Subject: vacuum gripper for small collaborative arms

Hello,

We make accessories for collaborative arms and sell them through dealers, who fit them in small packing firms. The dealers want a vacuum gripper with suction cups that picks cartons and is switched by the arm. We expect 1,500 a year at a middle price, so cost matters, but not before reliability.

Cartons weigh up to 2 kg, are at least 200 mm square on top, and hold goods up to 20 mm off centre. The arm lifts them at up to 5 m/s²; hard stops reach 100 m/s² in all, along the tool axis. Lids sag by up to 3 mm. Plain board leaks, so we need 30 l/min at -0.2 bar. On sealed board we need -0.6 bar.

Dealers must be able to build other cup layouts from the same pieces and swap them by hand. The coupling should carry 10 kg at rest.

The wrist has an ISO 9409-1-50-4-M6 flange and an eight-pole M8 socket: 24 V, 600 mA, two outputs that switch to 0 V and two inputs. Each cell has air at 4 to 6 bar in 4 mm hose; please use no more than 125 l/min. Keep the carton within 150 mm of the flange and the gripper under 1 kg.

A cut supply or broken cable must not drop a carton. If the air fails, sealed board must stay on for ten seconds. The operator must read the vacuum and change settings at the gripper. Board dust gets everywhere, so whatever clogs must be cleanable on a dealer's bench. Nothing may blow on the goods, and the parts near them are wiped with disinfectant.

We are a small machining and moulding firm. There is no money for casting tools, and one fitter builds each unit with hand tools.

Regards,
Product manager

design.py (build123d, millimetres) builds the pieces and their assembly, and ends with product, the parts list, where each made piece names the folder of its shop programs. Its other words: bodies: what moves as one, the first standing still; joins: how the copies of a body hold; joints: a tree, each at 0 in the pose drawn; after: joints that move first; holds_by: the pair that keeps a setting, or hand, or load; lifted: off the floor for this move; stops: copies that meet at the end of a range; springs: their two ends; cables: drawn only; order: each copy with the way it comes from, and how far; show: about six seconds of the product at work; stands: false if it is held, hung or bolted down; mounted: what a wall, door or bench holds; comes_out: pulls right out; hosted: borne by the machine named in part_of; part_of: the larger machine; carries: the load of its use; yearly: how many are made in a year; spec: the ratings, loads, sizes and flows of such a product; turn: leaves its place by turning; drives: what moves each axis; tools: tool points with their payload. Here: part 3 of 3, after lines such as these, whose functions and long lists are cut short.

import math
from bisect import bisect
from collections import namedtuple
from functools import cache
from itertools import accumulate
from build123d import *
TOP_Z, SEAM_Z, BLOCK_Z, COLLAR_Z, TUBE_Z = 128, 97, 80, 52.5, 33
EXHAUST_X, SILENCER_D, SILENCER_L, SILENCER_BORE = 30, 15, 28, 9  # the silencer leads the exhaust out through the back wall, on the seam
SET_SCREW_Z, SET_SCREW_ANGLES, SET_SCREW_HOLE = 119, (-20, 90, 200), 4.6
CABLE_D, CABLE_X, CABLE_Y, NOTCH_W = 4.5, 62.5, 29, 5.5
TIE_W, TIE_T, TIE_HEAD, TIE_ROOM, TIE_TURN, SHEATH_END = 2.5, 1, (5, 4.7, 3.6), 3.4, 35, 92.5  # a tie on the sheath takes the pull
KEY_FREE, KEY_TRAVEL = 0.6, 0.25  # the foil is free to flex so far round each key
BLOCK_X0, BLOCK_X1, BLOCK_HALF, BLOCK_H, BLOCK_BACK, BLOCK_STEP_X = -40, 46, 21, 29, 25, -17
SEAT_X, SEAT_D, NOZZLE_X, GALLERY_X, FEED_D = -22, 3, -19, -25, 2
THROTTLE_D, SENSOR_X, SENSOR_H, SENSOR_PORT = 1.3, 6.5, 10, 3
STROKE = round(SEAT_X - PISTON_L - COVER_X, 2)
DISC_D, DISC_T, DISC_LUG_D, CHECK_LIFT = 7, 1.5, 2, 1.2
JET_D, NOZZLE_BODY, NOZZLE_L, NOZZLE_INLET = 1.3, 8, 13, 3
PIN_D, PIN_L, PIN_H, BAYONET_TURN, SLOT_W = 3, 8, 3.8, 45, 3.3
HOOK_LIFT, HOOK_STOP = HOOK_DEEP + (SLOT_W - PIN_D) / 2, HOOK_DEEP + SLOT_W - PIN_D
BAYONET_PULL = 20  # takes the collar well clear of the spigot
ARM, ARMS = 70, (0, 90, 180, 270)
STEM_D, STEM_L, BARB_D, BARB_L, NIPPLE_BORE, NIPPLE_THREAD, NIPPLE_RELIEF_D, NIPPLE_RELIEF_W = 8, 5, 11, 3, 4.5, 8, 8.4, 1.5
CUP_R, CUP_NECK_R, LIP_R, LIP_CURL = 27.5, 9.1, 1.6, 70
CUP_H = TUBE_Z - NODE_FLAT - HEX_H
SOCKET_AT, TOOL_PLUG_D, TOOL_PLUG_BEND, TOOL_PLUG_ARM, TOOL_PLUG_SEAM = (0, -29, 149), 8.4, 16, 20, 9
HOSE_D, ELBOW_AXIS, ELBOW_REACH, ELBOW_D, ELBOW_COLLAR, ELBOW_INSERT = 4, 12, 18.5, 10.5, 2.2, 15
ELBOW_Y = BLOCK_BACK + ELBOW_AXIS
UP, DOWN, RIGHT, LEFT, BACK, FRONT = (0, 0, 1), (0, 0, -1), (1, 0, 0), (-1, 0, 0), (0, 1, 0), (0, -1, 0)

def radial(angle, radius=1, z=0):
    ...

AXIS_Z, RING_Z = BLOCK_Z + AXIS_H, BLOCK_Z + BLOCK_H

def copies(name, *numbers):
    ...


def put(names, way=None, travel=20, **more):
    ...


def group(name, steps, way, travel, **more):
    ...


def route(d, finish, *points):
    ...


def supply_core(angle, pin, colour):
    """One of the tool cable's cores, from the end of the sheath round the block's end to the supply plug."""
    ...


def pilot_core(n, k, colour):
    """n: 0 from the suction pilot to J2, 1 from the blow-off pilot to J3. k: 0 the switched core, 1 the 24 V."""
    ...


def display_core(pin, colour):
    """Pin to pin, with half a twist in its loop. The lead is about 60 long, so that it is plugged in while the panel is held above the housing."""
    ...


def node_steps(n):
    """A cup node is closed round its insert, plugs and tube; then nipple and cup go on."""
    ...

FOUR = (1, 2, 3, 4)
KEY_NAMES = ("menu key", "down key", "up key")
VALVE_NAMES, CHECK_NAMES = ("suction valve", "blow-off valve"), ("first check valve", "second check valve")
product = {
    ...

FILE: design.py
    # each piston is the ram of its own cylinder, switched by its pilot valve: 5 and 6 bar on the ring round its pad, less the spring
    "drives": [{"joint": name, "by": ["Ejector block-1", f"Valve piston-{n}"], "rated": 17, "peak": 23, "speed": 200} for n, name in enumerate(VALVE_NAMES, 1)],
    "tools": [{"on": "Base node bottom-1", "at": [0, 0, 0], "payload_kg": 2}],
    # Supply rails: 24 V (20.9 to 26.4), 0.15 A of the wrist's 0.6 A, from the tool plug through the black cable and J1, behind fuse F1 and diode D1.
    # 5 V, 50 mA, from regulator U1 on the main board. Air, 4 to 6 bar and 70 to 100 l/min while it sucks, through the clear polyurethane hose to the elbow.
    # Suction pilot (24 V, 42 mA, at +y, shut at rest): switch Q1, two-way socket J2, its twin lead. With current it feeds air behind its piston, which shuts; without, the ejector sucks.
    # Blow-off pilot (open at rest): Q2, three-way socket J3, its twin lead. Without current its piston is shut. Each coil has a diode.
    # Vacuum sensor U3: on the main board, I2C to controller U2. Part-present and condition outputs (PNP, 140 mA, proof against shorts): high-side switches U4 and U5, J1.
    # Suction and blow-off inputs: J1, pulled up to 24 V by R15 and R16; the wrist's sinking (NPN) outputs draw them to 0 V for on. The controller lets go only on the blow-off signal.
    # Digits, lamps and keys: the display board's controller, through the four-way lead from J4.
    # Stop or broken cable: both coils drop out, so suction runs, blow-off stays shut, and a porous load stays on. If the air fails, the check discs keep the vacuum on a tight load.
    "cables": [
        route(CABLE_D, "#1b2030 rubber", ((-TOOL_PLUG_ARM, SOCKET_AT[1] - TOOL_PLUG_BEND, SOCKET_AT[2]), LEFT), ((-35, -30, 148.5), (0, 1, -0.07)), ((-37, 8, 144), (0.15, 1, -0.12)), ((7, 42, 138), (1, 0, -0.13)),
              ((42, 35, 132.5), (1, -0.3, -0.27)), ((CABLE_X, CABLE_Y, 109), DOWN), ((CABLE_X, CABLE_Y, SHEATH_END), DOWN)),
        route(HOSE_D, "clear", ((GALLERY_X, ELBOW_Y, AXIS_Z + ELBOW_REACH - ELBOW_INSERT), UP), ((GALLERY_X, ELBOW_Y, AXIS_Z + ELBOW_REACH + 2 * HOSE_D), UP), ((-33, 27, 137), (-0.65, -1, 0)), ((-46, -8, 135), (-0.2, -1, 0.5)),
              ((-41, -25, 155), (0.7, -0.65, 0.7)), ((-10, -38, 161.5), (1, -0.15, 0.12)), ((24, -30, 163.5), (1, 0.75, 0)), ((38, 0, 160), (0, 1, -0.12)), ((12, 38, 153), (-1, 0.3, -0.1)), ((-25, 42, 153), (-1, 0, 0.1))),
        # grey 24 V, red 0 V, blue suction, pink blow-off, yellow part present, green condition; the two analogue cores are cut back
        *[supply_core(angle, pin, f"{colour} plastic") for angle, pin, colour in ((270, 1, "grey"), (330, 3, "red"), (210, 4, "blue"), (30, 5, "yellow"), (150, 6, "pink"), (90, 8, "green"))],
        *[pilot_core(n, k, f"{colour} plastic") for n in (0, 1) for k, colour in enumerate(("black", "red"))],
        *[display_core(pin, f"{colour} plastic") for pin, colour in enumerate(("red", "black", "white", "yellow"), 1)],
    ],
    "order": [
        put(["Ejector block-1"]), put(["Ring dowel-1"], UP, 10), put(copies("Check disc", 1, 2), DOWN),
        *[step for n in (1, 2) for step in group(f"seat {n}", [put(copies("Check seat", n)), put(copies("Seat O-ring", n), UP, 5)], DOWN, 20)],
        *[step for name in ("Drive nozzle", "Mixing tube", "Diffuser") for step in group(name, [put(copies(name)), put(copies(f"{name} O-ring"), LEFT)], RIGHT, 70)],
        put(["Diffuser screw-1"], DOWN, 20), put(["End plug-1"], RIGHT, 15),
        *[step for n in (1, 2) for step in group(f"piston {n}", [put(copies("Valve piston", n)), put(copies("Valve pad", n), RIGHT, 5), put(copies("Piston O-ring", n), LEFT, 10)], LEFT, 25)],
        put(copies("Valve spring", 1, 2), LEFT, 15), put(["Cover gasket-1"], LEFT, 10), put(["Valve cover-1"], LEFT, 10), put(copies("Cover screw", 1, 2), LEFT, 15),
        put(["Suction pilot valve-1", "Pilot valve-1"], LEFT, 10), put(copies("Pilot screw", *FOUR), LEFT, 30), put(["Air elbow stud-1", "Air elbow body-1", "Air elbow collar-1"], BACK, 10),
        *group("spigot", [put(["Bayonet spigot-1"]), put(["Chamber O-ring-1"], UP, 8), put(["Bayonet O-ring-1"], DOWN, 15), put(["Inlet mesh-1"], DOWN, 25), put(["Mesh circlip-1"], DOWN, 25)], DOWN, 10),
        put(copies("Spigot screw", *FOUR), DOWN, 15), put(["Neck ring-1"], UP, 10), put(copies("Ring screw", *FOUR), UP, 25),
        put(["Sensor O-ring-1"], FRONT, 5), put(copies("Board spacer", *FOUR), FRONT, 5),
        *group("main board", [put(["Main board-1"]), put(["Vacuum sensor-1"], BACK, 5), put(["Supply socket-1", "Display socket-1", "Valve socket-1", "Blow-off socket-1"], FRONT, 5)], FRONT, 12),
        put(copies("Board screw", *FOUR), FRONT, 15), put(["Valve plug-1", "Blow-off plug-1"], LEFT, 5), put(["Supply plug-1", "Display plug-1"], RIGHT, 5),
        put(["Lower shell-1"], DOWN, 50), put(copies("Floor screw", 1, 2), DOWN, 20),
        *group("panel", [
            put(["Panel frame-1"]), put(copies("Light pipe", *FOUR), FRONT, 8),
            *group("display board", [put(["Display board-1"]), put(["LED digits-1"], FRONT, 5), *[put([f"Key switch body-{n}", f"Key switch button-{n}"], FRONT, 5) for n in (1, 2, 3)], put(["Display socket-2"], BACK, 5)], BACK, 10),
            put(copies("Panel screw", 1, 2), BACK, 10), put(["Panel foil-1"], FRONT, 5), put(["Display plug-2"], RIGHT, 6)], UP, 30),
        put(["Cable tie-1"], UP, 12), put(["Cable grommet-1"], UP, 10), put(["Upper shell-1"], UP, 40), put(copies("Shell screw", *FOUR), DOWN, 35), put(["Silencer-1"], BACK, 40), put(["Lock nut-1"], DOWN, 25),
        *group("adapter", [put(["Adapter plate-1"]), put(["Flange dowel-1"], UP, 12), put(copies("Flange screw", *FOUR), DOWN, 25)], UP, 20),
        *[put(copies("Set screw", n), radial(a), 20) for n, a in enumerate(SET_SCREW_ANGLES, 1)], put(["Tool plug body-1", "Tool plug nut-1"], FRONT, 10),
        *group("frame", [
            put(["Sealing insert-5"]), *[put(copies("Frame tube", n), radial(a), 10) for n, a in enumerate(ARMS, 1)], put(["Base node top-1"], UP), put(["Base node bottom-1"], DOWN), put(["Collar O-ring-1"], UP, 5),
            put(["Bayonet collar-1"], UP, 8), put(copies("Base washer", *FOUR), DOWN, 10), put(copies("Base screw", *FOUR), DOWN, 40), *[step for n in FOUR for step in node_steps(n)]], DOWN, 20),
        put(["Bayonet pin-1"], RIGHT, 10), put(["Bayonet pin-2"], LEFT, 10),
    ],
    "show": [
        {"move": {"lock nut": 360}, "seconds": 0.5}, {"move": {"bayonet.slide": -HOOK_LIFT}, "seconds": 0.2}, {"move": {"bayonet.turn": -BAYONET_TURN}, "seconds": 0.4}, {"move": {"bayonet.slide": BAYONET_PULL}, "seconds": 0.5},
        {"move": {"bayonet.slide": -HOOK_LIFT}, "seconds": 0.5}, {"move": {"bayonet.turn": 0}, "seconds": 0.4}, {"move": {"bayonet.slide": 0}, "seconds": 0.2}, {"move": {"lock nut": 0}, "seconds": 0.5},
        {"light": True, "seconds": 0.3}, *[{"move": {name: to}, "seconds": 0.1} for name in KEY_NAMES for to in (KEY_TRAVEL, 0)],
        {"move": {"suction valve": STROKE}, "seconds": 0.3}, {"move": dict.fromkeys(CHECK_NAMES, CHECK_LIFT), "seconds": 0.4}, {"move": {"second check valve": 0}, "seconds": 0.4},
        {"move": {"suction valve": 0, "first check valve": 0}, "seconds": 0.4}, {"move": {"blow-off valve": STROKE}, "seconds": 0.4}, {"move": {"blow-off valve": 0}, "seconds": 0.3},
    ],
    "carries": [{"on": copies("Cup nipple", *FOUR), "newtons": 200}],  # 2 kg at 100 m/s2
    "spec": {
        "grams": 900,
        "size": [2 * (ARM + CUP_R), 2 * (ARM + CUP_R), None],
        "volts": 24, "watts": 3.5,
        "mates": [["Adapter plate-1", "PCD 50"], ["Node bottom-1", "G1/8"]],
        "loads": [{"on": "Bayonet collar-1", "newtons": 100, "way": DOWN}, {"in": "Ejector block-1", "bar": 6}],
        "flows": [
            {"of": "air", "bar": 6, "in": [GALLERY_X, ELBOW_Y, AXIS_Z + 2], "out": [EXHAUST_X, BLOCK_HALF + SILENCER_L - 2, SEAM_Z], "open": {"suction valve": STROKE}, "shut": {"suction valve": 0}, "bore": JET_D - 0.1},
            # blow-off comes in at supply pressure; behind the throttle it stays under 0.3 bar, since the check discs vent the rest
            {"of": "air", "bar": 1, "in": [GALLERY_X, ELBOW_Y, AXIS_Z + 2], "out": [ARM, 0, CUP_H - STEM_L], "open": {"blow-off valve": STROKE}, "shut": {"blow-off valve": 0}, "bore": THROTTLE_D - 0.2},
            # suction: the 0.85 bar lie under the air's pressure, not over it
            {"of": "air", "bar": 0.85, "in": [ARM, 0, CUP_H - STEM_L], "out": [EXHAUST_X, BLOCK_HALF + SILENCER_L - 2, SEAM_Z], "open": dict.fromkeys(CHECK_NAMES, CHECK_LIFT), "shut": dict.fromkeys(CHECK_NAMES, 0), "bore": 0.6},
        ],
    },
}
